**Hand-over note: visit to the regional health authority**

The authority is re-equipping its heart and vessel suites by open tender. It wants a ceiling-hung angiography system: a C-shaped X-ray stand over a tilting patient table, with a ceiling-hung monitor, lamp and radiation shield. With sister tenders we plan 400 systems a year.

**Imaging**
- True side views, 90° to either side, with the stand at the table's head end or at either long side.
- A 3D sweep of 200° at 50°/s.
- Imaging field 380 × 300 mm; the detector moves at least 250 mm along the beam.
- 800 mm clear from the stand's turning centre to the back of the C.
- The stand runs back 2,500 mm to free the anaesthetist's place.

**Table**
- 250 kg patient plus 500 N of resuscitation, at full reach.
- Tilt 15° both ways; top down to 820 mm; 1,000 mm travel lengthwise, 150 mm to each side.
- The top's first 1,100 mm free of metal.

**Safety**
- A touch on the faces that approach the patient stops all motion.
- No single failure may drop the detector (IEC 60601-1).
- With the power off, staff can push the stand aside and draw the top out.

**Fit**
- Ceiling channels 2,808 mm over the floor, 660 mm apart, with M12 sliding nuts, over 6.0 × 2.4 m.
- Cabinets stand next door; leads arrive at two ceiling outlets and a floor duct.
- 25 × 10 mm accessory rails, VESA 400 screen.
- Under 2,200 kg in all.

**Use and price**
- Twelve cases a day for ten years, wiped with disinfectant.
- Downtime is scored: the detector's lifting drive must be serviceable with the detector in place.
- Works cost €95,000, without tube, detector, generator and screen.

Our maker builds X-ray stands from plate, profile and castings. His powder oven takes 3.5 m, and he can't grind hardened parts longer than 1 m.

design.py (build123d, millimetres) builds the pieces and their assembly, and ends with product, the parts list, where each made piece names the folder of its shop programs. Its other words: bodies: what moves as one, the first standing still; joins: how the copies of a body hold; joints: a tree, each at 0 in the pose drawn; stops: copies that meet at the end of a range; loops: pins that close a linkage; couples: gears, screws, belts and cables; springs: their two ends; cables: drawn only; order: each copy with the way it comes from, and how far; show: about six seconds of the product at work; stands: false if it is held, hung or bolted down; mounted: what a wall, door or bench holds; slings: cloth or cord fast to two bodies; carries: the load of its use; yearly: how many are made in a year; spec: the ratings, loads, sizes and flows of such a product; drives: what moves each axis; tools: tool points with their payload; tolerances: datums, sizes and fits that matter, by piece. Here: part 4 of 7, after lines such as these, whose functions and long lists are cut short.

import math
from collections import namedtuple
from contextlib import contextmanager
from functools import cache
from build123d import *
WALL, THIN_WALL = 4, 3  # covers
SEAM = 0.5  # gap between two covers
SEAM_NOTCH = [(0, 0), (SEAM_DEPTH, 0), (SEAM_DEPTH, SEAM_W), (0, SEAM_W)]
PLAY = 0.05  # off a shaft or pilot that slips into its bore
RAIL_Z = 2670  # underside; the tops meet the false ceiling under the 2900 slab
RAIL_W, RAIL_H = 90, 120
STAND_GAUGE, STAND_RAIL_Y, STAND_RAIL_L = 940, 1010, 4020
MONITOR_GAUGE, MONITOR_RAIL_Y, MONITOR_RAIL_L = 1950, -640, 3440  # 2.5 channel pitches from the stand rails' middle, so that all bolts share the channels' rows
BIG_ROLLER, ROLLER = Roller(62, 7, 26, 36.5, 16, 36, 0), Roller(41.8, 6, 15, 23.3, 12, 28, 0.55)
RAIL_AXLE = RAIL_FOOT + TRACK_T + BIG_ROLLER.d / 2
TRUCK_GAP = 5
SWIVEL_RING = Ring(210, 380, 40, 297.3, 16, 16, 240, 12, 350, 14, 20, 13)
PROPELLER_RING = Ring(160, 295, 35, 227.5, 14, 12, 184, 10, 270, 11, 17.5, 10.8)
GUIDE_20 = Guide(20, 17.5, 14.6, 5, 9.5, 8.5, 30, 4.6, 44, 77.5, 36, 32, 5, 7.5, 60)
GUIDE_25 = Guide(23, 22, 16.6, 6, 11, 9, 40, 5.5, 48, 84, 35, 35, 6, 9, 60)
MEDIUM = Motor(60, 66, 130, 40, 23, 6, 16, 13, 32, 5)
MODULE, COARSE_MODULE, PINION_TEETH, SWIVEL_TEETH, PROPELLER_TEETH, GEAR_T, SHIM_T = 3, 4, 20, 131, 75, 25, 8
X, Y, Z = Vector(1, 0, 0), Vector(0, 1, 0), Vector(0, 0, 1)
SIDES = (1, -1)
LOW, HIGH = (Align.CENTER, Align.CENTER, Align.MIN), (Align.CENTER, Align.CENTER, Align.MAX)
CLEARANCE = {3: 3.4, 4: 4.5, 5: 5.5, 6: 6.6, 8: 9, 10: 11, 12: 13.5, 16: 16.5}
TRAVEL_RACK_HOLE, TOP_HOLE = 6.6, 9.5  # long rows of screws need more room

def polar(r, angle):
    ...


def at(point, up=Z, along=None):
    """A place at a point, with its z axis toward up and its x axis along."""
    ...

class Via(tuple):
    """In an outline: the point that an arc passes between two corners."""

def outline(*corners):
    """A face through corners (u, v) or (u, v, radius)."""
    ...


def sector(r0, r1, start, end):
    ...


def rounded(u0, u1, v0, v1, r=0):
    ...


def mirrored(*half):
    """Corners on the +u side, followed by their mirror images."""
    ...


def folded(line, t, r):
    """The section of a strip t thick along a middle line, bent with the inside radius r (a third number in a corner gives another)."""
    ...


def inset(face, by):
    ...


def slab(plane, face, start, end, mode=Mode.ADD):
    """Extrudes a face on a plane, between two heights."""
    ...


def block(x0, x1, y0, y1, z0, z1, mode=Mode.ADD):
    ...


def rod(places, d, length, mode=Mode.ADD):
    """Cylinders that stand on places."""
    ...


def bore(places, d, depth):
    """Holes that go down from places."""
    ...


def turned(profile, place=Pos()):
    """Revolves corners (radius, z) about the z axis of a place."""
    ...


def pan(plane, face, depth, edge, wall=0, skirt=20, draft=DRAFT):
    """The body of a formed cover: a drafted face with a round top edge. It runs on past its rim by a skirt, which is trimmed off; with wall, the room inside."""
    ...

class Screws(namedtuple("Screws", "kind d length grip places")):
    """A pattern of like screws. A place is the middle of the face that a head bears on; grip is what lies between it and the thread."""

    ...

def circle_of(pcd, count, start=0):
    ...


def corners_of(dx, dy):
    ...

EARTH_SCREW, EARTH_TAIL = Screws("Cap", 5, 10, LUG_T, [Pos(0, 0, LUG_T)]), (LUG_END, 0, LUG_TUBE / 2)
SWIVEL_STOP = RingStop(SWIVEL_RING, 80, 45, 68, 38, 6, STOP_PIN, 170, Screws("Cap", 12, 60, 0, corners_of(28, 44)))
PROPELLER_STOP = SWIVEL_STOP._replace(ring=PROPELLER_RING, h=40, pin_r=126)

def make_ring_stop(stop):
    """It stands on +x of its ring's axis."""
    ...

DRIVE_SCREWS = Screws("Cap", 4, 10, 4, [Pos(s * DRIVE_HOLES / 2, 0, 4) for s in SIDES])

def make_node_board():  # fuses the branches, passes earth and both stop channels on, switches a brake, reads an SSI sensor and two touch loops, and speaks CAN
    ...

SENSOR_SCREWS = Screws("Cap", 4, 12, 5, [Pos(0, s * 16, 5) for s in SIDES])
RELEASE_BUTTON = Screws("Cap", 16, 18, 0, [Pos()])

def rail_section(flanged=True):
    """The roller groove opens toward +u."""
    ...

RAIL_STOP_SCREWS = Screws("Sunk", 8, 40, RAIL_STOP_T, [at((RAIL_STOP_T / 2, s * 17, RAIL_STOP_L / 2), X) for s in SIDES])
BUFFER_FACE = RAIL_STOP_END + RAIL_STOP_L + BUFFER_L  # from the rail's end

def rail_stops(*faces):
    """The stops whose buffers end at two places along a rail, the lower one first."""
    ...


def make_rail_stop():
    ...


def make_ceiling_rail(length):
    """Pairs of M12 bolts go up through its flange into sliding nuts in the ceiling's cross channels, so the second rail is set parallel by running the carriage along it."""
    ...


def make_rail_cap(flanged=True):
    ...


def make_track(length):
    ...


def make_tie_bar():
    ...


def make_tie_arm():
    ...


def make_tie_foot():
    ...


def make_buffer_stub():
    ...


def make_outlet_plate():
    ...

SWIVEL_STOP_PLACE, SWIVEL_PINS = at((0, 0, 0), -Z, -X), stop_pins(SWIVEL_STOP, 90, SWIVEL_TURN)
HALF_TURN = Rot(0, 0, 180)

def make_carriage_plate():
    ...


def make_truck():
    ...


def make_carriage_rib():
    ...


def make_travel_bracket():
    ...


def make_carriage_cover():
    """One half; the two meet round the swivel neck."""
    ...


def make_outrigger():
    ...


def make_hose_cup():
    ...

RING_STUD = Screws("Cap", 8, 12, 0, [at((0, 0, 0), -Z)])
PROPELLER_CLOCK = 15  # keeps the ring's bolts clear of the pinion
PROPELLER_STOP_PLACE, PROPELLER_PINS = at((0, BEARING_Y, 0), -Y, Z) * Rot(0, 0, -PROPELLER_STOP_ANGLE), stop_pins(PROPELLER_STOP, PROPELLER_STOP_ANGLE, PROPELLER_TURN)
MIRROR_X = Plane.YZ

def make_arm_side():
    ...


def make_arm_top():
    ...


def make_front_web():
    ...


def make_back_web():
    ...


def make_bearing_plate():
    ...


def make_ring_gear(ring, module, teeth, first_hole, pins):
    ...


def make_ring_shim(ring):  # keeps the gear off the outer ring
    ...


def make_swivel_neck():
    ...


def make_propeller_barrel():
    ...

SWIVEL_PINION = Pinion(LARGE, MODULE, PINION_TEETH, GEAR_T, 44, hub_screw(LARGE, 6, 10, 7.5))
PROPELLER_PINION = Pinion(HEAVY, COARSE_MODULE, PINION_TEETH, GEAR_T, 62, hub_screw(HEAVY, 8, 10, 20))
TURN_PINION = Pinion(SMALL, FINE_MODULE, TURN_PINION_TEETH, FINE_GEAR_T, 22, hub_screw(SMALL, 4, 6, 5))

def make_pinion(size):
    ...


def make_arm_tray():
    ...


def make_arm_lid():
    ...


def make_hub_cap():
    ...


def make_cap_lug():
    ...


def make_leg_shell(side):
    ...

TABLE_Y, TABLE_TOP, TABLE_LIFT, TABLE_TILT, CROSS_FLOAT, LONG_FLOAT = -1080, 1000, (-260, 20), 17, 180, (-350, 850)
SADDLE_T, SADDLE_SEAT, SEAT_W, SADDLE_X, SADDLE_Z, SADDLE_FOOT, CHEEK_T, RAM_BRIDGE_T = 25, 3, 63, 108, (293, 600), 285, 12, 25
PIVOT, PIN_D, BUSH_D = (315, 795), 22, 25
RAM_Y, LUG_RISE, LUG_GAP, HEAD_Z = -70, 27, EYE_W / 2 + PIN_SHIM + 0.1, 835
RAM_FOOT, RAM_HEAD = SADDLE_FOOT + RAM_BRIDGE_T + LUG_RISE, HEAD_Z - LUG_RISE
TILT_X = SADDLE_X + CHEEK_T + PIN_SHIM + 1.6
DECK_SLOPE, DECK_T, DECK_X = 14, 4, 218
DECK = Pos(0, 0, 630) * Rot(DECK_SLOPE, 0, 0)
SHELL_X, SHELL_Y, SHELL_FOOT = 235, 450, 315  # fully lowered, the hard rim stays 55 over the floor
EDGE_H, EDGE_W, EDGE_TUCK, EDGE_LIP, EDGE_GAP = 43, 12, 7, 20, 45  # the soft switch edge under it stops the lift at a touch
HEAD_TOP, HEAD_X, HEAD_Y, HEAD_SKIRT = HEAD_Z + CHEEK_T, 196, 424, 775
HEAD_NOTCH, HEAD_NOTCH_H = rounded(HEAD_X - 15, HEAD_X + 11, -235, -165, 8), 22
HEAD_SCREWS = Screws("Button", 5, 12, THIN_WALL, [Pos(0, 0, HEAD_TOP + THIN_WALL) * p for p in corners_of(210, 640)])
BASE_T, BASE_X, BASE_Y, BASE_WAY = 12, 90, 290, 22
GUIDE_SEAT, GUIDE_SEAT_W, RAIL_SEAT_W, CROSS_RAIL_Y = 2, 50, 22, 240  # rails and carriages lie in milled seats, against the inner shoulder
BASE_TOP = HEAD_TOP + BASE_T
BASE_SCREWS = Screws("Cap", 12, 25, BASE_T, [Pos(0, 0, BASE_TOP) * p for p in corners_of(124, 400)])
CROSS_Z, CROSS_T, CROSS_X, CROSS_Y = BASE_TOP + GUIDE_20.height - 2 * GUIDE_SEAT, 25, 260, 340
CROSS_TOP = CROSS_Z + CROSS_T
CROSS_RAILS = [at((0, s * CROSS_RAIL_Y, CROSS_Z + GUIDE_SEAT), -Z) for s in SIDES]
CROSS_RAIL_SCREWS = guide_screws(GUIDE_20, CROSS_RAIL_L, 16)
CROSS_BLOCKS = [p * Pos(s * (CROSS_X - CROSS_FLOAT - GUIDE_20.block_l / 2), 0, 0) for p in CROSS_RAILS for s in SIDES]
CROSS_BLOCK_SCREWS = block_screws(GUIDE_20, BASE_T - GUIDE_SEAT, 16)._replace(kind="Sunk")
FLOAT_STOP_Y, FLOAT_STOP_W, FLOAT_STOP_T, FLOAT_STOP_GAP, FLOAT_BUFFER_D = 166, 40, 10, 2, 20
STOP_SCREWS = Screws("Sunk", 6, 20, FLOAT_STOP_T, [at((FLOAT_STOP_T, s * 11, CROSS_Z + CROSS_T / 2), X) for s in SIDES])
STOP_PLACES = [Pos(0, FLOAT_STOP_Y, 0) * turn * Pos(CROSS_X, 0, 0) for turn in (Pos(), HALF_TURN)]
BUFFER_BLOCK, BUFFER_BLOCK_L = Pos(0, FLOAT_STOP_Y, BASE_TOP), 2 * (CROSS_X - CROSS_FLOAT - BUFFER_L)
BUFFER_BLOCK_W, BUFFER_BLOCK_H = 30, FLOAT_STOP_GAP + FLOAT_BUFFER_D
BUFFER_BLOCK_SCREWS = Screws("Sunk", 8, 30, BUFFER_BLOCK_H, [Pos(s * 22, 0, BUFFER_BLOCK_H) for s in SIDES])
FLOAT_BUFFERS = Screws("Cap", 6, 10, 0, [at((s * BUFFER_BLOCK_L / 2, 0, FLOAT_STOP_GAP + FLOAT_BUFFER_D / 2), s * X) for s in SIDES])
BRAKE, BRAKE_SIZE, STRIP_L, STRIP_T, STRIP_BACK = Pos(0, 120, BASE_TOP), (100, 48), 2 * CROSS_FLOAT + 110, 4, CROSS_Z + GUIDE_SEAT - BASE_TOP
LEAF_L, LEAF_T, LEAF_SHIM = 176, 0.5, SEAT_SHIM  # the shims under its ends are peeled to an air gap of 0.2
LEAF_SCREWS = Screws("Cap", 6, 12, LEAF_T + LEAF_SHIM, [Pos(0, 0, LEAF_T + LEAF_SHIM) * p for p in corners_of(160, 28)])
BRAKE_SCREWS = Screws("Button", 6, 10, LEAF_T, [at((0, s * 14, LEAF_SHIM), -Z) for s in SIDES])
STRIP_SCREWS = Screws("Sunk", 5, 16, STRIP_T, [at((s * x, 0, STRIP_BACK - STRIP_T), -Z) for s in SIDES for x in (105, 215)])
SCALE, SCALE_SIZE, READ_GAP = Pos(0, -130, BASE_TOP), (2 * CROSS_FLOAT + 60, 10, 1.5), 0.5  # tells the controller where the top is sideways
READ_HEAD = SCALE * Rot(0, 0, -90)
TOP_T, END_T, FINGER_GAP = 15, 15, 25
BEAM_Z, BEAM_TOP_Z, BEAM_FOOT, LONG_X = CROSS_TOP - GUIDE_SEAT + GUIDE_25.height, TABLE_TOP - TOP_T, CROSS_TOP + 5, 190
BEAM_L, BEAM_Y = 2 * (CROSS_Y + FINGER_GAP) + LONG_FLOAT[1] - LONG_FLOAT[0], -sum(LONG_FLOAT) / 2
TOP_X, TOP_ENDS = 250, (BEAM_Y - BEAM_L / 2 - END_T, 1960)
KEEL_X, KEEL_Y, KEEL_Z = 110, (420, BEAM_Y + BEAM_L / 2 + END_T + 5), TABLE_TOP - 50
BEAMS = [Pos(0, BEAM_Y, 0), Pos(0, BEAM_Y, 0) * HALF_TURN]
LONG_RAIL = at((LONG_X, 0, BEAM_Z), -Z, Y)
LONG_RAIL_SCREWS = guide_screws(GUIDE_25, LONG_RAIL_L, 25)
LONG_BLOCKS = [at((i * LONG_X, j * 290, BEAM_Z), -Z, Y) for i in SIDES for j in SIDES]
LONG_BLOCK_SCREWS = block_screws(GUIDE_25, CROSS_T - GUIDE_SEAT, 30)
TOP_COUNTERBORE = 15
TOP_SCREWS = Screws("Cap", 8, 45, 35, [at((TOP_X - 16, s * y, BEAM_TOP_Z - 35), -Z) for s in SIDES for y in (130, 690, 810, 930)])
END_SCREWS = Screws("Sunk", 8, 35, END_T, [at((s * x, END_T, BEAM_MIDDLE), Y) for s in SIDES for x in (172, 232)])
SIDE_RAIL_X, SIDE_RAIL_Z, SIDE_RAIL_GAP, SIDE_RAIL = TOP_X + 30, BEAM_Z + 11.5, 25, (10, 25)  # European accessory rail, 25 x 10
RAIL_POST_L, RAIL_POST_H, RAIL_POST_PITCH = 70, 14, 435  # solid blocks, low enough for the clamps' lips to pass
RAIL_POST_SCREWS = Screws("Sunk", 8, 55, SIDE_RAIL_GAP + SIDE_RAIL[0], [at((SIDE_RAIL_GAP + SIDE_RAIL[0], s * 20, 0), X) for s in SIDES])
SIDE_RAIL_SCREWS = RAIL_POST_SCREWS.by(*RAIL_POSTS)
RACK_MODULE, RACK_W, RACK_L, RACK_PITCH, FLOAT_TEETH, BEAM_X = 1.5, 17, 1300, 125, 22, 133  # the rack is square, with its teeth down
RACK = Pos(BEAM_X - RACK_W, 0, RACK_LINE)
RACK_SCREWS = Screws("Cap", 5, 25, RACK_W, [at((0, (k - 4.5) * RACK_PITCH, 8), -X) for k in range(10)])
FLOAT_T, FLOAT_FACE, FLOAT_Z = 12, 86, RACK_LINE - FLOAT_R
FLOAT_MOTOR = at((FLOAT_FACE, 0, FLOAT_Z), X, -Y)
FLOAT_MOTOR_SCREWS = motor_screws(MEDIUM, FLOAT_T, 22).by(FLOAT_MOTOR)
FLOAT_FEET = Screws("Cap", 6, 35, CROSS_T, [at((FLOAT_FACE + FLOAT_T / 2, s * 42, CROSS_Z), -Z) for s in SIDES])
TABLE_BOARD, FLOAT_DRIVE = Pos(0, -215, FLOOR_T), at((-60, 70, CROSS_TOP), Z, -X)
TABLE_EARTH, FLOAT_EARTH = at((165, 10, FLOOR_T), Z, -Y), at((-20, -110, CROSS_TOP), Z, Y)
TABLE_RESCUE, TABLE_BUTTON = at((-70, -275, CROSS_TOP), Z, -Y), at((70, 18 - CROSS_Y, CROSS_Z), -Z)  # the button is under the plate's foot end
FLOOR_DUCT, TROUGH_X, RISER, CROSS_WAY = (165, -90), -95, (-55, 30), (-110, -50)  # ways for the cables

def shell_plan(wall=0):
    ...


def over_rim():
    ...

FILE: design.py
def make_switch_edge(side):
    """The tucked-in foot of the shell; its lip is bonded inside the rim."""
    foot = SHELL_FOOT - EDGE_H
    with BuildPart() as edge:
        for z, wall in ((foot, EDGE_TUCK), (SHELL_FOOT, 0)):
            with BuildSketch(Plane.XY.offset(z)):
                add(shell_plan(wall))
        loft(ruled=True)
        slab(Plane.XY, shell_plan(), SHELL_FOOT, SHELL_FOOT + EDGE_LIP)
        slab(Plane.XZ, over_rim(), -500, 500, Mode.SUBTRACT)
        slab(Plane.XY, shell_plan(WALL + 0.1), SHELL_FOOT, SHELL_FOOT + EDGE_LIP)
        slab(Plane.XY, shell_plan(EDGE_W), foot, SHELL_FOOT + EDGE_LIP, Mode.SUBTRACT)
        slab(Plane.XY, outline((SEAM / 2, 0), (EDGE_GAP, 0), (EDGE_GAP, -500), (300, -500), (300, 500), (SEAM / 2, 500)), 0, 500, Mode.INTERSECT)  # the leads pass at the foot end
    return edge.part if side > 0 else edge.part.mirror(MIRROR_X)


PLEATS, PLEAT_TOP, PLEAT_WALL = 5, 790, 1.5
FLANGE, CREST, TROUGH = ((168, -396, 135), (184, 411, 140)), ((187, -414, 135), (187, 414, 140)), ((140, -364, 90), (180, 405, 140))  # corners at the foot end and at the head end


def pleat_plan(corners, stretch=1):
    """The folds are deep at the foot end, which rises 215 with full tilt, and shallow by the tilt pin."""
    return outline(*mirrored(*[(x, y * stretch, r) for x, y, r in corners]))


BELLOWS = DECK * Pos(0, 0, DECK_T)
BELLOWS_CROWN = BELLOWS.inverse() * Pos(0, 0, HEAD_TOP)


@cache
def bellows_body(wall=0):
    """It stands on z = 0, and runs on under it by a skirt."""
    foot, rings = BELLOWS.position.Z, []
    for k in range(2 * PLEATS + 1):
        share = k / (2 * PLEATS)
        slope = math.atan((1 - share) * math.tan(math.radians(DECK_SLOPE)))
        place = BELLOWS.inverse() * Pos(0, 0, foot + share * (PLEAT_TOP - foot)) * Rot(math.degrees(slope), 0, 0)
        rings.append(place * inset(pleat_plan(CREST if k % 2 else TROUGH if 0 < share < 1 else FLANGE, 1 / math.cos(slope)), 1.1 * wall).outer_wire())
    rings.append(BELLOWS_CROWN * Pos(0, 0, -wall) * inset(pleat_plan(FLANGE), 1.1 * wall + 3).outer_wire())
    return Solid.make_loft([Pos(0, 0, -20) * rings[0], *rings], ruled=True)


def bellows_window():
    return outline(*mirrored((150, -372, 90), (160, 385, 85)))


def make_bellows():
    with BuildPart() as bellows:
        add(bellows_body())
        add(bellows_body(PLEAT_WALL), mode=Mode.SUBTRACT)
        split(bisect_by=Plane.XY.offset(SEAM / 10))
        slab(Plane(BELLOWS_CROWN), bellows_window(), -10, 10, Mode.SUBTRACT)
    return bellows.part


def make_tilt_plate():
    with BuildPart() as plate:
        slab(Plane.XY, rounded(-140, 140, -345, 372, 70), HEAD_Z, HEAD_TOP)
        bore(Pos(*RISER, HEAD_TOP), 40, CHEEK_T)
        BASE_SCREWS.tap(CHEEK_T)
        HEAD_SCREWS.tap(CHEEK_T)
    return plate.part


def make_tilt_cheek():
    y, z = PIVOT
    with BuildPart() as cheek:
        slab(Plane.YZ, outline((-270, HEAD_Z), (-270, HEAD_Z - 25), (RAM_Y - 60, z - 28, 60), (y + 26, z - 28, 26), (y + 26, z + 10), (y - 5, HEAD_Z)), TILT_X, TILT_X + CHEEK_T)
        rod(at((TILT_X, *PIVOT), X), BUSH_D, CHEEK_T, Mode.SUBTRACT)
        rod(at((TILT_X, RAM_Y, RAM_HEAD), X), PIN_D + 6, CHEEK_T, Mode.SUBTRACT)  # lets the ram's pin pass
    return cheek.part


def head_cover_body(wall=0):
    return pan(Plane.XY.offset(HEAD_SKIRT), rounded(-HEAD_X, HEAD_X, -HEAD_Y, HEAD_Y, 152), HEAD_TOP + THIN_WALL - HEAD_SKIRT, 9, wall)


def make_head_cover():
    with BuildPart() as cover:
        add(head_cover_body())
        add(head_cover_body(THIN_WALL), mode=Mode.SUBTRACT)
        block(-300, 300, -500, 500, HEAD_SKIRT, 900, Mode.INTERSECT)
        slab(Plane.XY, rounded(-BASE_X - 2, BASE_X + 2, -BASE_Y - 2, BASE_Y + 2, 12), HEAD_TOP, 900, Mode.SUBTRACT)
        for face in (HEAD_NOTCH, HEAD_NOTCH.mirror(MIRROR_X)):
            slab(Plane.XY, face, HEAD_SKIRT, HEAD_SKIRT + HEAD_NOTCH_H, Mode.SUBTRACT)
        HEAD_SCREWS.clear()
    return cover.part


def seat_spans(middle, width, room):
    """Two seats, one on each side; each has its inner shoulder against what lies in it."""
    return [sorted(s * (middle - width / 2 + w) for w in (0, room)) for s in SIDES]


# The seats on the base and under the cross plate (for the rails and the brake's strip) are spans of y; those on the cross plate are spans of x
BASE_SEATS, UPPER_SEATS = seat_spans(CROSS_RAIL_Y, GUIDE_20.block_w, GUIDE_SEAT_W), seat_spans(LONG_X, GUIDE_25.block_w, GUIDE_SEAT_W)
UNDER_SEATS = [*seat_spans(CROSS_RAIL_Y, GUIDE_20.w, RAIL_SEAT_W), [BRAKE.position.Y + s * GUIDE_SEAT_W / 2 for s in (-1, 1)]]


def base_plan():
    return Face(rounded(-BASE_X, BASE_X, -BASE_Y, BASE_Y, 10).outer_wire(), [Pos(*RISER) * Wire.make_circle(20)])


def make_float_base():
    with BuildPart() as base:
        slab(Plane.XY, base_plan(), HEAD_TOP, BASE_TOP)
        for span in BASE_SEATS:
            block(-BASE_X, BASE_X, *span, BASE_TOP - GUIDE_SEAT, BASE_TOP, Mode.SUBTRACT)
        bore([BRAKE * Pos(0, p.position.Y) for p in BRAKE_SCREWS.places], 15, BASE_T)  # the heads under the brake's leaf hang free
        BASE_SCREWS.clear()
        CROSS_BLOCK_SCREWS.by(*CROSS_BLOCKS).clear()
        LEAF_SCREWS.by(BRAKE).tap(BASE_T)
        SENSOR_SCREWS.by(READ_HEAD).tap(BASE_T)
        BUFFER_BLOCK_SCREWS.by(BUFFER_BLOCK).tap(BASE_T)
    return base.part


def make_buffer_block():
    with BuildPart() as part:
        Box(BUFFER_BLOCK_L, BUFFER_BLOCK_W, BUFFER_BLOCK_H, align=LOW)
        BUFFER_BLOCK_SCREWS.clear()
        FLOAT_BUFFERS.tap()
    return part.part


def make_cross_brake():  # its magnet holds the strip until current cancels it
    x, y, foot = BRAKE_SIZE[0] / 2, BRAKE_SIZE[1] / 2, LEAF_SHIM + LEAF_T
    with BuildPart() as brake:
        block(-x, x, -y, y, foot + 2, STRIP_BACK - STRIP_T)
        block(-10, 10, -y, y, foot, foot + 2)
        BRAKE_SCREWS.tap()
    return brake.part


def make_brake_leaf():
    with BuildPart() as leaf:
        slab(Plane.XY, rounded(-LEAF_L / 2, LEAF_L / 2, -BRAKE_SIZE[1] / 2, BRAKE_SIZE[1] / 2, 3), LEAF_SHIM, LEAF_SHIM + LEAF_T)
        LEAF_SCREWS.clear()
        BRAKE_SCREWS.clear()
    return leaf.part


def make_cross_scale():
    with BuildPart() as scale:
        with Locations((0, 0, CROSS_Z - BASE_TOP)):
            Box(*SCALE_SIZE, align=HIGH)
    return scale.part


def make_brake_strip():
    with BuildPart() as strip:
        with Locations((0, 0, STRIP_BACK)):
            Box(STRIP_L, BRAKE_SIZE[1], STRIP_T, align=HIGH)
        STRIP_SCREWS.clear()
    return strip.part


def cross_plan():
    return Face(rounded(-CROSS_X, CROSS_X, -CROSS_Y, CROSS_Y, 15).outer_wire(), [Pos(*CROSS_WAY) * Wire.make_circle(15)])


def make_cross_plate():
    with BuildPart() as plate:
        slab(Plane.XY, cross_plan(), CROSS_Z, CROSS_TOP)
        for span in UNDER_SEATS:
            block(-CROSS_X, CROSS_X, *span, CROSS_Z, CROSS_Z + GUIDE_SEAT, Mode.SUBTRACT)
        for span in UPPER_SEATS:
            block(*span, -CROSS_Y, CROSS_Y, CROSS_TOP - GUIDE_SEAT, CROSS_TOP, Mode.SUBTRACT)
        rod(BASE_SCREWS.places, BASE_WAY, 80, Mode.SUBTRACT)  # ways for screws and their driver
        bore([Pos(s * (TOP_X - 16), BEAM_Y + 130, CROSS_TOP) for s in SIDES], 18, CROSS_T)
        STRIP_SCREWS.by(BRAKE).tap()
        CROSS_RAIL_SCREWS.by(*CROSS_RAILS).tap()
        DRIVE_SCREWS.by(FLOAT_DRIVE, TABLE_RESCUE).tap()
        RELEASE_BUTTON.by(TABLE_BUTTON).tap(CROSS_T)
        EARTH_SCREW.by(FLOAT_EARTH).tap()
        STOP_SCREWS.by(*STOP_PLACES).tap()
        LONG_BLOCK_SCREWS.by(*LONG_BLOCKS).clear()
        FLOAT_FEET.clear()
    return plate.part


def make_float_stop():
    with BuildPart() as stop:
        slab(Plane.YZ, rounded(-FLOAT_STOP_W / 2, FLOAT_STOP_W / 2, BASE_TOP + FLOAT_STOP_GAP, CROSS_TOP, 3), 0, FLOAT_STOP_T)
        STOP_SCREWS.clear()
    return stop.part


def make_float_bracket():
    with BuildPart() as bracket:
        slab(Plane.YZ, outline(*mirrored((52, CROSS_TOP), (52, FLOAT_Z + 30, 10))), FLOAT_FACE, FLOAT_FACE + FLOAT_T)
        rod(FLOAT_MOTOR, MEDIUM.pilot + 0.5, FLOAT_T, Mode.SUBTRACT)
        FLOAT_MOTOR_SCREWS.clear()
        FLOAT_FEET.tap()
    return bracket.part


def make_float_rack():
    with BuildPart() as rack:
        block(0, RACK_W, -RACK_L / 2, RACK_L / 2, 0, RACK_W - RACK_MODULE)
        RACK_SCREWS.clear()
    return rack.part


def beam_section():
    """Its legs come down on both sides of the carriages."""
    inner, outer = [LONG_X + s * (GUIDE_25.block_w / 2 + 4) for s in (-1, 1)]
    return outline((BEAM_X, BEAM_TOP_Z), (TOP_X, BEAM_TOP_Z), (TOP_X, BEAM_FOOT, 3), (outer, BEAM_FOOT, 3), (outer, BEAM_Z, 2), (inner, BEAM_Z, 2), (inner, BEAM_FOOT, 3), (BEAM_X, BEAM_FOOT, 3))


def make_top_beam():
    with BuildPart() as beam:
        slab(Plane.XZ, beam_section(), -BEAM_L / 2, BEAM_L / 2)
        LONG_RAIL_SCREWS.by(LONG_RAIL).tap()
        RACK_SCREWS.by(RACK).tap()
        SIDE_RAIL_SCREWS.tap()
        END_SCREWS.by(Pos(0, BEAM_L / 2, 0), HALF_TURN * Pos(0, BEAM_L / 2, 0)).tap()
        TOP_SCREWS.clear(TOP_HOLE)
        rod(TOP_SCREWS.places, TOP_COUNTERBORE, BEAM_TOP_Z - BEAM_FOOT, Mode.SUBTRACT)
    return beam.part


def make_top_end(notched=False):
    """At the head end the tabletop's keel lies in a notch."""
    notch = [(KEEL_X + 2, KEEL_Z, 1.5), (KEEL_X + 2, BEAM_TOP_Z)] * notched
    with BuildPart() as end:
        slab(Plane.XZ, outline(*mirrored(*notch, (TOP_X, BEAM_TOP_Z), (TOP_X, BEAM_FOOT, 8))), -END_T, 0)
        END_SCREWS.clear()
    return end.part


def make_tabletop():
    """Thin at its edges; under the overhang it swells to a belly, which runs on between the beams as a keel."""
    with BuildPart() as top:
        for y, z in ((KEEL_Y[1], KEEL_Z), (TOP_ENDS[1], BEAM_TOP_Z - 5)):
            with BuildSketch(Plane.XZ.offset(-y)):
                add(outline(*mirrored((TOP_X, TABLE_TOP), (TOP_X, BEAM_TOP_Z), (KEEL_X, z))))
        loft(ruled=True)
        block(-TOP_X, TOP_X, TOP_ENDS[0], KEEL_Y[1], BEAM_TOP_Z, TABLE_TOP)
        block(-KEEL_X, KEEL_X, *KEEL_Y, KEEL_Z, BEAM_TOP_Z)
        slab(Plane.XY, outline(*mirrored((TOP_X, TOP_ENDS[0], 12), (TOP_X, TOP_ENDS[1], 70))), KEEL_Z, TABLE_TOP, Mode.INTERSECT)
        TOP_SCREWS.by(*BEAMS).tap()  # steel inserts
    return top.part


def make_side_rail():
    with BuildPart() as rail:
        with Locations((SIDE_RAIL_X, 0, SIDE_RAIL_Z)):
            Box(SIDE_RAIL[0], BEAM_L + 2 * END_T, SIDE_RAIL[1])
        SIDE_RAIL_SCREWS.clear()
    return rail.part


def make_rail_post():
    with BuildPart() as post:
        block(0, SIDE_RAIL_GAP, -RAIL_POST_L / 2, RAIL_POST_L / 2, -RAIL_POST_H / 2, RAIL_POST_H / 2)
        RAIL_POST_SCREWS.clear()
    return post.part


# What hangs on the near rail has its origin in the rail's middle, with -x outward
CLAMP_FACE, CLAMP_L, CLAMP_UNDER = -22, 64, -25
CLAMP_SCREWS = Screws("Sunk", 6, 25, -CLAMP_FACE - SIDE_RAIL[0] / 2 - 0.1, [at((-SIDE_RAIL[0] / 2 - 0.1, s * 20, 0), X) for s in SIDES])
KNOB_L = 16
KNOB = Screws("Set", 8, KNOB_L, 0, [at((0, 0, -SIDE_RAIL[1] / 2 - KNOB_L), -Z)])
CURTAIN_Y, CONSOLE_Y, SCREEN_Y, CLIP_YS = 680, 50, -490, (-715, -800, -890, -985)
CONSOLE_CLAMPS = [Pos(0, s * 160, 0) for s in SIDES]
SCREEN = Pos(-150, 0, 82) * Rot(0, -30, 0)
BAR_T, BAR_H, CURTAIN_T, CURTAIN_DROP, CURTAIN_SWING, CURTAIN_L = 10, 36, 4, 690, 16, 690
BAR_BEND = (CLAMP_FACE - BAR_T / 2, 85)
FIXED_PANEL = at((CLAMP_FACE - BAR_T, 0, 0), -X, -Y)
SWUNG_PANEL = Pos(*BAR_BEND) * Rot(0, 0, CURTAIN_SWING) * at((-BAR_T / 2, 0, 0), -X, -Y)
FLAP_SCREWS = Screws("Button", 5, 12, CURTAIN_T, [Pos(s * 48, 0, CURTAIN_T) for s in SIDES])
CURTAIN_SCREWS = Screws("Button", 5, 12, CURTAIN_T, [Pos(u, 0, CURTAIN_T) for u in (-50, -160)])
HINGE_SEAT = 2 * CURTAIN_T + THIN_WALL
APRON_SCREWS = Screws("Button", 5, 25, HINGE_SEAT + 5, [Pos(u, 0, HINGE_SEAT + 5) for u in (-330, -580)])


def clamp_section():
    x, z = SIDE_RAIL[0] / 2 + 0.1, SIDE_RAIL[1] / 2
    return outline((CLAMP_FACE, CLAMP_UNDER, 3), (11, CLAMP_UNDER, 3), (11, -7.5), (x, -7.5), (x, -z - 0.4), (-x, -z - 0.4), (-x, z + 0.4), (x, z + 0.4), (x, 7.5), (11, 7.5), (11, 20, 3), (CLAMP_FACE, 20, 3))


def make_rail_clamp():
    with BuildPart() as clamp:
        slab(Plane.XZ, clamp_section(), -CLAMP_L / 2, CLAMP_L / 2)
        CLAMP_SCREWS.clear()
        bore(at((0, 0, CLAMP_UNDER), -Z), KNOB.d, 13)
    return clamp.part


def make_clamp_knob():
    with BuildPart() as knob:
        rod(Pos(0, 0, -KNOB_L), KNOB.d, KNOB_L)
        rod(Pos(), 25, 16)
        rod([p * Pos(0, 0, 5) for p in circle_of(30, 6)], 10, 11, Mode.SUBTRACT)
    return knob.part


CONSOLE_X, CONSOLE_L, CONSOLE_Z = (CLAMP_FACE - 170, CLAMP_FACE), 480, (-20, 22)


def make_control_module():
    with BuildPart() as console:
        slab(Plane.XY, rounded(*CONSOLE_X, -CONSOLE_L / 2, CONSOLE_L / 2, 35), *CONSOLE_Z)
        fillet(console.edges().group_by(Axis.Z)[-1], 8)
        for places, d, h in (([Pos(-140, y, CONSOLE_Z[1]) for y in (-170, -95, -20, 55, 190)], 24, 32), ([Pos(-105, 130, CONSOLE_Z[1])], 58, 58)):  # joysticks, and the float's grip
            rod(places, d / 2, h)
            rod([p * Pos(0, 0, h / 2) for p in places], d, h / 2)
        rod([Pos(-70, y, CONSOLE_Z[1]) for y in range(-150, 60, 40)], 18, 2)
        CLAMP_SCREWS.by(*CONSOLE_CLAMPS).tap()
    return console.part


def make_console_guard():
    with BuildPart() as guard:
        slab(Plane.YZ, outline(*mirrored((190, -8), (190, 52, 12)), *mirrored((178, -8), (178, 38, 5))[::-1]), CONSOLE_X[0] - 8, CONSOLE_X[0])
    return guard.part


def make_stop_button():
    with BuildPart() as button:
        rod(Pos(), 18, 10)
        rod(Pos(0, 0, 10), 30, 9)
    return button.part


def make_touchscreen():
    with BuildPart() as screen:
        slab(Plane(SCREEN), rounded(-108, 108, -166, 166, 22), -26, 0)
        slab(Plane.XZ, outline((CLAMP_FACE, -16), (CLAMP_FACE, 16), (-100, 40, 20), (-110, 90), (-160, 60), (-135, -5, 30)), -34, 34)
        CLAMP_SCREWS.tap()
    return screen.part


def make_touch_glass():
    with BuildPart() as glass:
        slab(Plane.XY, rounded(-101, 101, -159, 159, 16), 0, 1.5)
    return glass.part


def make_remote():
    with BuildPart() as remote:
        slab(Plane.XY, rounded(-95, 95, -224, -166, 22), -24, -2)
        rod([Pos(x, y, -2) for x in range(-30, 80, 22) for y in (-183, -207)], 11, 1.5)
    return remote.part


def make_cable_clip():
    x, z, lip = SIDE_RAIL[0] / 2, SIDE_RAIL[1] / 2, RAIL_POST_H / 2 + 0.5
    with BuildPart() as clip:
        slab(Plane.XZ, outline((x + 3, lip), (x + 3, z + 3), (-x - 3, z + 3), (-x - 3, -z - 22), (-x - 21, -z - 22), (-x - 21, -z - 4), (-x - 24, -z - 4), (-x - 24, -z - 25, 4), (-x, -z - 25), (-x, -z - 3),
                     (x + 3, -z - 3), (x + 3, -lip), (x, -lip), (x, -z), (-x, -z), (-x, z), (x, z), (x, lip)), -5, 5)
    return clip.part


def make_curtain_bar():
    end = Vector(BAR_BEND) + Vector(polar(CURTAIN_L + 15, 90 + CURTAIN_SWING))
    with BuildPart() as bar:
        slab(Plane.XY, folded([(BAR_BEND[0], -80), BAR_BEND, (end.X, end.Y)], BAR_T, 20), -BAR_H / 2, BAR_H / 2)
        for screws in (CLAMP_SCREWS, FLAP_SCREWS.by(FIXED_PANEL), CURTAIN_SCREWS.by(SWUNG_PANEL), APRON_SCREWS.by(SWUNG_PANEL)):
            screws.tap(BAR_T)
    return bar.part


def sewn_panel(face, back, band, *patterns):
    """The binding round its edge and the band along its top stand proud of the field."""
    with BuildPart() as panel:
        slab(Plane.XY, face, back, back + CURTAIN_T)
        slab(Plane.XY, inset(face, 10) & rounded(-1000, 1000, -1000, -band), back + CURTAIN_T - 1, back + CURTAIN_T, Mode.SUBTRACT)
        for screws in patterns:
            screws.clear()
    return panel.part


def make_curtain_flap():
    return sewn_panel(outline(*mirrored((76, BAR_H / 2), (76, -CURTAIN_DROP, 40))), 0, 90, FLAP_SCREWS)


def make_curtain():
    return sewn_panel(outline((-8, BAR_H / 2), (-8, -CURTAIN_DROP, 15), (-CURTAIN_L, -CURTAIN_DROP, 40), (-CURTAIN_L, BAR_H / 2)), 0, 70, CURTAIN_SCREWS, APRON_SCREWS)


def make_apron():
    return sewn_panel(rounded(-CURTAIN_L - 10, -225, -490, BAR_H / 2, 40), CURTAIN_T, 15, APRON_SCREWS)


def make_stay_hinge():
    with BuildPart() as hinge:
        slab(Plane.YZ, outline((12, 0), (12, 5), (-12, 5), (-18, 16, 4), (-70, 16), (-70, 11), (-135, 11, 4), (-135, 0)), -12, 12)
        rod(at((-15, -45, 10), X), 18, 30)
        bore(Pos(0, 0, 5), CLEARANCE[APRON_SCREWS.d], 5)
    return hinge.part


def make_apron_stay():
    with BuildPart() as stay:
        with BuildSketch(Plane.XY.offset(2 * CURTAIN_T)):
            with Locations(*[(p.position.X, -170) for p in APRON_SCREWS.places]):
                SlotOverall(370, 22, rotation=90)
            with Locations((sum(p.position.X for p in APRON_SCREWS.places) / 2, -230)):
                SlotOverall(400, 22)
        extrude(amount=THIN_WALL)
        APRON_SCREWS.clear()
    return stay.part


# ---------------------------------------------------------------- monitor bridge; its origin is under its middle, level with the beams' undersides
BRIDGE_Y, BRIDGE_Z, BRIDGE_ENDS, BRIDGE_GAUGE, BRIDGE_AXLE = -1545, RAIL_Z - 20 - RAIL_H, (-1165, 1275), 340, 195
BRIDGE_L = BRIDGE_ENDS[1] - BRIDGE_ENDS[0]

BRIDGE_BEAMS = [Pos(sum(BRIDGE_ENDS) / 2, s * BRIDGE_GAUGE / 2, 0) * Rot(0, 0, -90 * s) for s in SIDES]  # head side, foot side
HANGER_X, ANGLE_T = (MONITOR_GAUGE - RAIL_W) / 2 - TRUCK_GAP, 12
HANGER_STUDS = Screws("Cap", BIG_ROLLER.stud, BIG_ROLLER.stud_l, ANGLE_T, [at((HANGER_X, s * BRIDGE_AXLE, RAIL_Z - BRIDGE_Z + RAIL_AXLE), X) for s in SIDES])
HANGER_SCREWS = Screws("Cap", 10, 25, ANGLE_T, [Pos(HANGER_X - x, s * (BRIDGE_GAUGE / 2 - 10), RAIL_H + ANGLE_T) for s in SIDES for x in (35, 80)])
TROLLEY_X, TROLLEY_Y, TROLLEY_L, TROLLEY_AXLE, TROLLEY_FLOOR, TROLLEY_RUN = 680, (BRIDGE_GAUGE - RAIL_W) / 2 - TRUCK_GAP, 340, 130, -30, (-1620, 370)
TROLLEY_STUDS = Screws("Cap", BIG_ROLLER.stud, BIG_ROLLER.stud_l, ANGLE_T, [at((i * TROLLEY_AXLE, j * TROLLEY_Y, RAIL_AXLE), j * Y) for i in SIDES for j in SIDES])
TROLLEY_STOPS = rail_stops(*[TROLLEY_X + run + s * (TROLLEY_AXLE + BIG_ROLLER.d / 2) - sum(BRIDGE_ENDS) / 2 for run, s in zip(TROLLEY_RUN, (-1, 1))])  # alike in both beams
BRIDGE_RUN = [MONITOR_RAIL_Y + s * (MONITOR_RAIL_L / 2 - BUFFER_FACE - BIG_ROLLER.d / 2 - BRIDGE_AXLE) - BRIDGE_Y for s in (-1, 1)]
BEAM_RING, TROLLEY_RING = Pos(BRIDGE_ENDS[1] - 35, BRIDGE_GAUGE / 2 - 7, 0), Pos(TROLLEY_L / 2 - 25, 0, TROLLEY_FLOOR)  # they carry the monitor's hose in loops
POST_W, POST_T, HUB_W, HUB_H, HUB_TOP = 70, 20, 110, 105, -163
HUB_Y = (BRIDGE_GAUGE + RAIL_W - HUB_W) / 2
LAMP_HUB, SHIELD_HUB = Pos(55, HUB_Y, HUB_TOP), Pos(-1060, HUB_Y, HUB_TOP)
POST_SCREWS = Screws("Sunk", 8, 30, POST_T, [at((0, HUB_W / 2 + POST_T, z - HUB_TOP), Y) for z in (26, 64)])
HUB_SCREWS = Screws("Sunk", 8, 35, POST_T, [at((0, HUB_W / 2 + POST_T, z), Y) for z in (-25, -80)])
EXTENSION_L, LAMP_ANGLE, SHIELD_ANGLE, LAMP_BEND, SHIELD_BEND = 520, -12, 34, -117, 15
ARM_SWING, ELBOW_SWING = (-200, 36), (-160, 160)  # between the stops: from +x, and from straight
MONITOR_ANGLE, MONITOR_SWING = -18, (-165, 165)
MONITOR_W, MONITOR_H, MONITOR_X, MONITOR_Z = 1350, 800, (-65, 20), 1645 - BRIDGE_Z
YOKE_Z, YOKE_L, YOKE_W, YOKE_H, YOKE_T, YOKE_R = MONITOR_Z + MONITOR_H / 2 + 10, 760, 120, 80, 8, 10
YOKE_TOP, COLUMN_JOINT, FLANGE_T = YOKE_Z + YOKE_H, -130, 12
YOKE_FRONT, YOKE_WINDOW = Plane((-YOKE_W / 2, 0, YOKE_Z + YOKE_H / 2), x_dir=Y, z_dir=-X), rounded(-11, 11, -11, 11, 4)
COLUMN_SCREWS = Screws("Cap", 8, 25, FLANGE_T, [at((0, 0, TROLLEY_FLOOR - FLANGE_T), -Z) * p for p in circle_of(130, 4, 45)])
YOKE_SCREWS = Screws("Cap", 8, 20, FLANGE_T, [Pos(0, 0, YOKE_TOP + FLANGE_T) * p for p in corners_of(80, 104)])
MONITOR_INLET = Vector(MONITOR_X[1] + 50, 0, MONITOR_Z + 120)
VESA, STAY_W, STAY_T, STAY_R = 400, 40, 4, 5  # VESA 400 x 400, M8
VESA_SCREWS = Screws("Cap", 8, 16, STAY_T, [at((MONITOR_X[1] + STAY_T, 0, MONITOR_Z + s * VESA / 2), X) for s in SIDES])
MONITOR_EARTH = at((YOKE_W / 2, 90, YOKE_Z + YOKE_H / 2), X, -Z)
STAYS = [Pos(0, s * VESA / 2, 0) for s in SIDES]
GUARD_D, GUARD_T, GUARD_R, GUARD_X, GUARD_Y, GUARD_LOW = 32, 2, 80, -20, MONITOR_W / 2 + 45, MONITOR_Z - MONITOR_H / 2 - 55


def make_bridge_beam(beam):
    with BuildPart() as part:
        slab(Plane.XZ, rail_section(flanged=False), -BRIDGE_L / 2, BRIDGE_L / 2)
        HANGER_SCREWS.by(Pos(), HALF_TURN).seen_from(BRIDGE_BEAMS[beam]).tap(14)
        RAIL_STOP_SCREWS.by(*TROLLEY_STOPS).tap(12)
        RING_STUD.by(BEAM_RING).seen_from(BRIDGE_BEAMS[beam]).tap()
        POST_SCREWS.by(LAMP_HUB, SHIELD_HUB).seen_from(BRIDGE_BEAMS[beam]).tap(10)
    return part.part


def hanger_section():
    return outline((HANGER_X, RAIL_H, 2), (HANGER_X, RAIL_H + 100, 2), (HANGER_X - ANGLE_T, RAIL_H + 100, 2), (HANGER_X - ANGLE_T, RAIL_H + ANGLE_T, 6), (HANGER_X - 100, RAIL_H + ANGLE_T, 2), (HANGER_X - 100, RAIL_H))


def make_bridge_hanger():
    with BuildPart() as hanger:
        slab(Plane.XZ, hanger_section(), -BRIDGE_AXLE - 35, BRIDGE_AXLE + 35)
        HANGER_STUDS.clear()
        HANGER_SCREWS.clear()
    return hanger.part


def trolley_section():
    return outline(*mirrored((TROLLEY_Y - ANGLE_T, TROLLEY_FLOOR + ANGLE_T + 2, 6), (TROLLEY_Y - ANGLE_T, RAIL_AXLE + 32, 2), (TROLLEY_Y, RAIL_AXLE + 32, 2), (TROLLEY_Y, TROLLEY_FLOOR, 8)))


def make_trolley():
    with BuildPart() as trolley:
        slab(Plane.YZ, trolley_section(), -TROLLEY_L / 2, TROLLEY_L / 2)
        TROLLEY_STUDS.clear()
        COLUMN_SCREWS.tap(ANGLE_T + 2)
        RING_STUD.by(TROLLEY_RING).tap(ANGLE_T + 2)
    return trolley.part


def pivot(place, swing=None, axis=Z, size=1):
    """The pin of a bought friction swivel, with its collar and stop lug; given the swing about an axis, the room for them in the part that turns."""
    play, mode, (low, high) = (PLAY, Mode.SUBTRACT, swing) if swing else (0, Mode.ADD, (0, 0))
    way = place.z_axis.direction.dot(axis)
    rod(place * Pos(0, 0, -1), 24 * size + 2 * play, 50 * size + 1 + play, mode)
    rod(place * Pos(0, 0, 40 * size - play), 34 * size + 2 * play, 10 * size + 2 * play, mode)
    slab(Plane(place.position, x_dir=place.x_axis.direction, z_dir=axis), sector(8 * size, 22 * size + play, -10 - high, 10 - low), *sorted((way * (12 * size - play), way * (28 * size + play))), mode)


def make_column_head():
    with BuildPart() as head:
        rod(Pos(0, 0, TROLLEY_FLOOR - FLANGE_T), 154, FLANGE_T)
        rod(Pos(0, 0, COLUMN_JOINT), 110, TROLLEY_FLOOR - COLUMN_JOINT)
        pivot(at((0, 0, COLUMN_JOINT), -Z))
        COLUMN_SCREWS.clear()
    return head.part


def make_column_tube():
    with BuildPart() as tube:
        rod(Pos(0, 0, YOKE_TOP), 104, COLUMN_JOINT - SEAM - YOKE_TOP)
        slab(Plane.XY, rounded(-56, 56, -68, 68, 14), YOKE_TOP, YOKE_TOP + FLANGE_T)
        pivot(at((0, 0, COLUMN_JOINT), -Z), MONITOR_SWING)
        YOKE_SCREWS.clear()
    return tube.part


def make_monitor_yoke():
    with BuildPart() as yoke:
        section = rounded(-YOKE_W / 2, YOKE_W / 2, YOKE_Z, YOKE_TOP, YOKE_R)
        slab(Plane.XZ, section, -YOKE_L / 2, YOKE_L / 2)
        slab(Plane.XZ, inset(section, YOKE_T), -YOKE_L / 2, YOKE_L / 2, Mode.SUBTRACT)
        slab(YOKE_FRONT, YOKE_WINDOW, -YOKE_T, 0, Mode.SUBTRACT)
        YOKE_SCREWS.tap(YOKE_T)
        EARTH_SCREW.by(MONITOR_EARTH).tap(YOKE_T)
    return yoke.part


def make_yoke_cap():
    with BuildPart() as cap:
        slab(Plane.XZ, rounded(3 - YOKE_W / 2, YOKE_W / 2 - 3, YOKE_Z + 3, YOKE_TOP - 3, 8), 0, 5)
        bore(at((GUARD_X, 0, YOKE_Z + YOKE_H / 2), Y), 10, 5)  # vents the guard
    return cap.part


def make_monitor_stay():
    with BuildPart() as stay:
        section = rounded(MONITOR_X[1], MONITOR_X[1] + STAY_W, -STAY_W / 2, STAY_W / 2, STAY_R)
        slab(Plane.XY, section, MONITOR_Z - VESA / 2 - 40, YOKE_Z)
        slab(Plane.XY, inset(section, STAY_T), MONITOR_Z - VESA / 2 - 40, YOKE_Z, Mode.SUBTRACT)
        VESA_SCREWS.clear()
        rod(VESA_SCREWS.places, 15, STAY_W, Mode.SUBTRACT)  # the heads pass the far wall
    return stay.part


def guard_path():
    high, start = YOKE_Z + YOKE_H / 2, YOKE_L / 2 + 5
    return [(GUARD_X, y, z) for y, z in ((start, high), (GUARD_Y, high), (GUARD_Y, GUARD_LOW), (-GUARD_Y, GUARD_LOW), (-GUARD_Y, high), (-start, high))]


def make_monitor_guard():
    with BuildPart() as guard:
        with BuildLine():
            FilletPolyline(*guard_path(), radius=GUARD_R)
        with BuildSketch(Plane(guard_path()[0], z_dir=Y)):
            Circle(GUARD_D / 2)
            Circle(GUARD_D / 2 - GUARD_T, mode=Mode.SUBTRACT)
        sweep()
    return guard.part


def make_monitor():
    with BuildPart() as monitor:
        slab(Plane.YZ, rounded(-MONITOR_W / 2, MONITOR_W / 2, MONITOR_Z - MONITOR_H / 2, MONITOR_Z + MONITOR_H / 2, 40), *MONITOR_X)
        fillet(monitor.edges().group_by(Axis.X)[0], 6)
        block(MONITOR_X[1], MONITOR_X[1] + 90, -60, 60, MONITOR_INLET.Z, MONITOR_INLET.Z + 160)  # terminal box
        VESA_SCREWS.by(*STAYS).tap()
    return monitor.part


def make_monitor_glass():
    with BuildPart() as glass:
        slab(Plane.YZ, rounded(22 - MONITOR_W / 2, MONITOR_W / 2 - 22, MONITOR_Z - MONITOR_H / 2 + 22, MONITOR_Z + MONITOR_H / 2 - 22, 15), MONITOR_X[0] - 2, MONITOR_X[0])
    return glass.part


def make_arm_post():
    with BuildPart() as post:
        block(-POST_W / 2, POST_W / 2, HUB_W / 2, HUB_W / 2 + POST_T, -HUB_H, 82 - HUB_TOP)
        POST_SCREWS.clear()
        HUB_SCREWS.clear()
    return post.part


def make_arm_hub():
    with BuildPart() as hub:
        half = HUB_W / 2
        slab(Plane.XY, outline((half, half, 6), (-half, half, 6), (-half, 12 - half), Via((0, -half)), (half, 12 - half)), -HUB_H, 0)
        pivot(Pos())
        HUB_SCREWS.tap()
    return hub.part


def make_extension_arm():
    with BuildPart() as arm:
        rod([Pos(x, 0, SEAM) for x in (0, EXTENSION_L)], 62, 72)
        slab(Plane.YZ, rounded(-19, 19, 8, 66, 8), 0, EXTENSION_L)
        pivot(Pos(), ARM_SWING)
        pivot(at((EXTENSION_L, 0, SEAM), -Z))
    return arm.part


KNUCKLE_D, KNUCKLE_W, TONGUE_W, KNUCKLE_ROOM = 66, 44, 23, 45
ROOT = at((0, 0, -100), -Y)  # the spring arm's root, from the elbow's top; about -y it rises


def fork(place):
    """The fixed half of a knuckle, with its pin and stop lug."""
    rod(place * Pos(0, 0, -KNUCKLE_W / 2), KNUCKLE_D, KNUCKLE_W)
    rod(place * Pos(0, 0, -(TONGUE_W + SEAM) / 2), KNUCKLE_D + 1, TONGUE_W + SEAM, Mode.SUBTRACT)
    rod(place * Pos(0, 0, -KNUCKLE_W / 2), 24, KNUCKLE_W)
    slab(Plane(place), sector(8, 22, -10, 10), -6, 6)


def tongue(place, swing):
    """The half that swings in a fork."""
    rod(place * Pos(0, 0, -TONGUE_W / 2), KNUCKLE_D, TONGUE_W)
    rod([place * at((0, 0, s * TONGUE_W / 2), s * Z) for s in SIDES], 2 * KNUCKLE_ROOM, KNUCKLE_W, Mode.SUBTRACT)
    rod(place * Pos(0, 0, -KNUCKLE_W / 2), 24 + 2 * PLAY, KNUCKLE_W, Mode.SUBTRACT)
    slab(Plane(place), sector(8, 22 + PLAY, -10 - swing[1], 10 - swing[0]), -6 - PLAY, 6 + PLAY, Mode.SUBTRACT)


def stem(place, play=0):
    """The pin on which a yoke turns all round; with play, the room for it."""
    mode = Mode.SUBTRACT if play else Mode.ADD
    rod(place * Pos(0, 0, -16), 12 + play, 17, mode)
    rod(place * Pos(0, 0, -16 - play), 18 + play, 6 + play, mode)


def make_arm_shoulder():
    low = ROOT.position.Z + KNUCKLE_ROOM - 5
    with BuildPart() as shoulder:
        rod(Pos(0, 0, low), 58, -low - SEAM)
        for side in SIDES:
            block(-18, 18, side * (TONGUE_W + SEAM) / 2, side * KNUCKLE_W / 2, ROOT.position.Z, low)
        fork(ROOT)
        pivot(at((0, 0, 0), -Z), ELBOW_SWING)
    return shoulder.part


def sprung_beam(end):
    run = end - ROOT.position
    slab(Plane(at(ROOT.position, run, Y)), rounded(-17, 17, -26, 26, 9), 0, run.length)


LAMP_REACH, LAMP_NECK, LAMP_DROP, LAMP_D, LAMP_TURN, LAMP_LEAN, LAMP_TILT = 660, -235, 450, 330, -100, 7, -12
LAMP_RISE, LAMP_TILTS = (-45, 10), (-90, 0)
LAMP_STEM = Pos(LAMP_REACH, 0, LAMP_NECK) * Rot(0, 0, LAMP_TURN)
LAMP_AXLE = Pos(0, 0, -LAMP_DROP - LAMP_NECK) * Rot(0, LAMP_LEAN, 0)  # the head's middle, from the stem; it tilts about x
LAMP_PIVOT = at((LAMP_D / 2 + 2, 0, 0), X)
SHIELD_REACH, SHIELD_DROP, SHIELD_W, SHIELD_L, SHIELD_YOKE, YOKE_LEG = 470, 770, 380, 380, 220, 205
SHIELD_RISE, SHIELD_WRIST, SHIELD_TILTS = (-5, 50), (-50, 5), (-10, 100)
WRIST, SHIELD_STEM, PANE_AXLE = at((SHIELD_REACH, 0, 100 - SHIELD_DROP), -Y), Pos(SHIELD_REACH, 0, -SHIELD_DROP), Pos(0, 0, -SHIELD_YOKE)
PANE_PIVOTS = [at((0, s * (SHIELD_W / 2 + SEAM), 0), s * Y) for s in SIDES]


def make_lamp_arm():
    end = Vector(LAMP_REACH - 40, 0, -75)
    with BuildPart() as arm:
        sprung_beam(end)
        tongue(ROOT, LAMP_RISE)
        rod(at(end - Y * KNUCKLE_W / 2, Y), KNUCKLE_D, KNUCKLE_W)
        rod(Pos(LAMP_REACH, 0, -200), 66, 150)
        rod(LAMP_STEM, 24, 40)
        stem(LAMP_STEM)
    return arm.part


def make_lamp_yoke():
    """It comes down to one side of the head."""
    leg, drop = LAMP_D / 2 + 27, LAMP_DROP + LAMP_NECK
    with BuildPart() as yoke:
        slab(Plane(at((0, 0, 0), -Y)), folded([(-20, -12), (leg, -12), (leg, -drop - 25)], 24, 110), -12, 12)
        rod(LAMP_AXLE * LAMP_PIVOT, 50, 54)
        keypad = LAMP_AXLE * LAMP_PIVOT * Pos(0, 0, 54)
        bore(keypad, 42, 1.5)
        for k in range(4):
            slab(Plane(keypad), sector(4, 19, 90 * k + 6, 90 * k + 84), -1.5, 0)
        pivot(LAMP_AXLE * LAMP_PIVOT, [-end for end in LAMP_TILTS[::-1]], LAMP_AXLE.x_axis.direction)
        stem(Pos(), PLAY)
    return yoke.part


def make_lamp_head():
    """The sterile handle stands beside the yoke."""
    r = LAMP_D / 2
    with BuildPart() as lamp:
        turned([(0, -24), (r - 30, -24), (r - 30, -18), (r, -18, 6), *[(r - u, v - 11) for u, v in SEAM_NOTCH], (r, 16, 6), (r - 30, 16), (r - 40, 22), (0, 22)])
        rod(LAMP_PIVOT * Pos(0, 0, -12 - SEAM), 44, 12)
        turned([(0, 0), (9, 0), (9, 45), (20, 65), (20, 88), (32, 90), (32, 95), (22, 97), (22, 130), (16, 132), (16, 240, 4), (0, 240)], Pos(*polar(r - 20, 25)))
        rod([Pos(0, 0, -25) * p for p in circle_of(200, 12) + circle_of(100, 6)], 40, 2)
        pivot(LAMP_PIVOT, axis=X)
    return lamp.part


def make_shield_arm():
    with BuildPart() as arm:
        sprung_beam(WRIST.position)
        tongue(ROOT, SHIELD_RISE)
        fork(WRIST)
    return arm.part


def make_shield_wrist():
    with BuildPart() as wrist:
        rod(SHIELD_STEM, 40, WRIST.position.Z + SHIELD_DROP)
        tongue(WRIST, SHIELD_WRIST)
        stem(SHIELD_STEM)
    return wrist.part


def make_shield_yoke():
    top, low = -12, -SHIELD_YOKE
    with BuildPart() as yoke:
        with BuildLine():
            FilletPolyline(*[(0, y, z) for y, z in ((-YOKE_LEG, low), (-YOKE_LEG, top - 55), (-YOKE_LEG / 2, top), (YOKE_LEG / 2, top), (YOKE_LEG, top - 55), (YOKE_LEG, low))], radius=30)
        with BuildSketch(Plane((0, -YOKE_LEG, low))):
            Circle(7)
        sweep()
        block(-16, 16, -18, 18, 2 * top, 0)
        stem(Pos(), PLAY)
        for place in PANE_PIVOTS:
            rod(PANE_AXLE * place, 28, 29)
            pivot(PANE_AXLE * place, [-end for end in SHIELD_TILTS[::-1]], Y, 0.5)
    return yoke.part


def make_shield_pane():
    with BuildPart() as pane:
        slab(Plane.XY, rounded(-60, SHIELD_L - 60, -SHIELD_W / 2, SHIELD_W / 2, 25), -22, -10)
        for side, place in zip(SIDES, PANE_PIVOTS):
            block(-25, 25, side * (SHIELD_W / 2 - 30), side * SHIELD_W / 2, -10, 10)
            pivot(place, axis=Y, size=0.5)
    return pane.part


# ---------------------------------------------------------------- the pieces
WHITE, CREAM, SILVER, GREY, DARK = "#eceeea paint", "#e4e2d4 paint", "#c3c6c4 paint", "#9a9e9c paint", "#3a3d3d paint"
STEEL, ALUMINIUM, PROFILE = "structural steel S355", "aluminium 6061-T6", "aluminium 6063-T6"
PIECES, MAKERS = {}, {}


def made(name, material, finish, maker, *sizes):
    PIECES[name] = {"folder": name.lower().replace(" ", "_"), "material": material, "finish": finish}
    MAKERS[name] = (maker, sizes)


def bought(name, sold_as, finish, grams, maker, *sizes, material="steel", threads=()):
    PIECES[name] = {"bought": sold_as, "material": material, "finish": finish, "grams": grams, **({"threads": list(threads)} if threads else {})}
    MAKERS[name] = (maker, sizes)


made("Stand rail", PROFILE, SILVER, make_ceiling_rail, STAND_RAIL_L)
made("Stand track", "spring steel", "bright steel", make_track, STAND_RAIL_L)
made("Monitor rail", PROFILE, SILVER, make_ceiling_rail, MONITOR_RAIL_L)
made("Monitor track", "spring steel", "bright steel", make_track, MONITOR_RAIL_L)
made("Bridge track", "spring steel", "bright steel", make_track, BRIDGE_L)
made("Rail cap", "ABS", "#c8cac6 plastic", make_rail_cap)
made("Beam cap", "ABS", "#c8cac6 plastic", make_rail_cap, False)
made("Rail stop", STEEL, "zinc steel", make_rail_stop)
made("Tie bar", STEEL, CREAM, make_tie_bar)
made("Tie arm", STEEL, CREAM, make_tie_arm)
made("Tie foot", STEEL, CREAM, make_tie_foot)
made("Buffer stub", STEEL, CREAM, make_buffer_stub)
made("Outlet plate", ALUMINIUM, WHITE, make_outlet_plate)
made("Carriage plate", STEEL, GREY, make_carriage_plate)
made("Truck", STEEL, GREY, make_truck)
made("Carriage rib", STEEL, GREY, make_carriage_rib)
made("Travel bracket", "mild steel S235", "zinc steel", make_travel_bracket)
made("Carriage cover", "aluminium 5052-H32", WHITE, make_carriage_cover)
made("Outrigger", PROFILE, WHITE, make_outrigger)
made("Hose cup", ALUMINIUM, WHITE, make_hose_cup)
made("Node board", "FR4", "green", make_node_board)
made("Arm side", STEEL, GREY, make_arm_side)
made("Arm top", STEEL, GREY, make_arm_top)
made("Front web", "mild steel S235", GREY, make_front_web)
made("Back web", "mild steel S235", GREY, make_back_web)
made("Bearing plate", STEEL, GREY, make_bearing_plate)
made("Swivel gear", "steel C45", "bright steel", make_ring_gear, SWIVEL_RING, MODULE, SWIVEL_TEETH, 0, SWIVEL_PINS)
made("Propeller gear", "steel C45", "bright steel", make_ring_gear, PROPELLER_RING, COARSE_MODULE, PROPELLER_TEETH, PROPELLER_CLOCK, PROPELLER_PINS)
made("Swivel stop", STEEL, "zinc steel", make_ring_stop, SWIVEL_STOP)
made("Propeller stop", STEEL, "zinc steel", make_ring_stop, PROPELLER_STOP)
made("Swivel shim", STEEL, "zinc steel", make_ring_shim, SWIVEL_RING)
made("Propeller shim", STEEL, "zinc steel", make_ring_shim, PROPELLER_RING)
made("Swivel neck", ALUMINIUM, "aluminium", make_swivel_neck)
made("Propeller barrel", ALUMINIUM, WHITE, make_propeller_barrel)
made("Drive pinion", "alloy steel 42CrMo4", "bright steel", make_pinion, SWIVEL_PINION)
made("Propeller pinion", "alloy steel 42CrMo4", "bright steel", make_pinion, PROPELLER_PINION)
made("Detector pinion", "alloy steel 42CrMo4", "bright steel", make_pinion, TURN_PINION)
made("Arm tray", "ABS", WHITE, make_arm_tray)
made("Arm lid", "ABS", WHITE, make_arm_lid)
made("Hub cap", "ABS", WHITE, make_hub_cap)
made("Cap lug", "ABS", "white plastic", make_cap_lug)
made("Leg shell right", "ABS", WHITE, make_leg_shell, 1)
made("Leg shell left", "ABS", WHITE, make_leg_shell, -1)
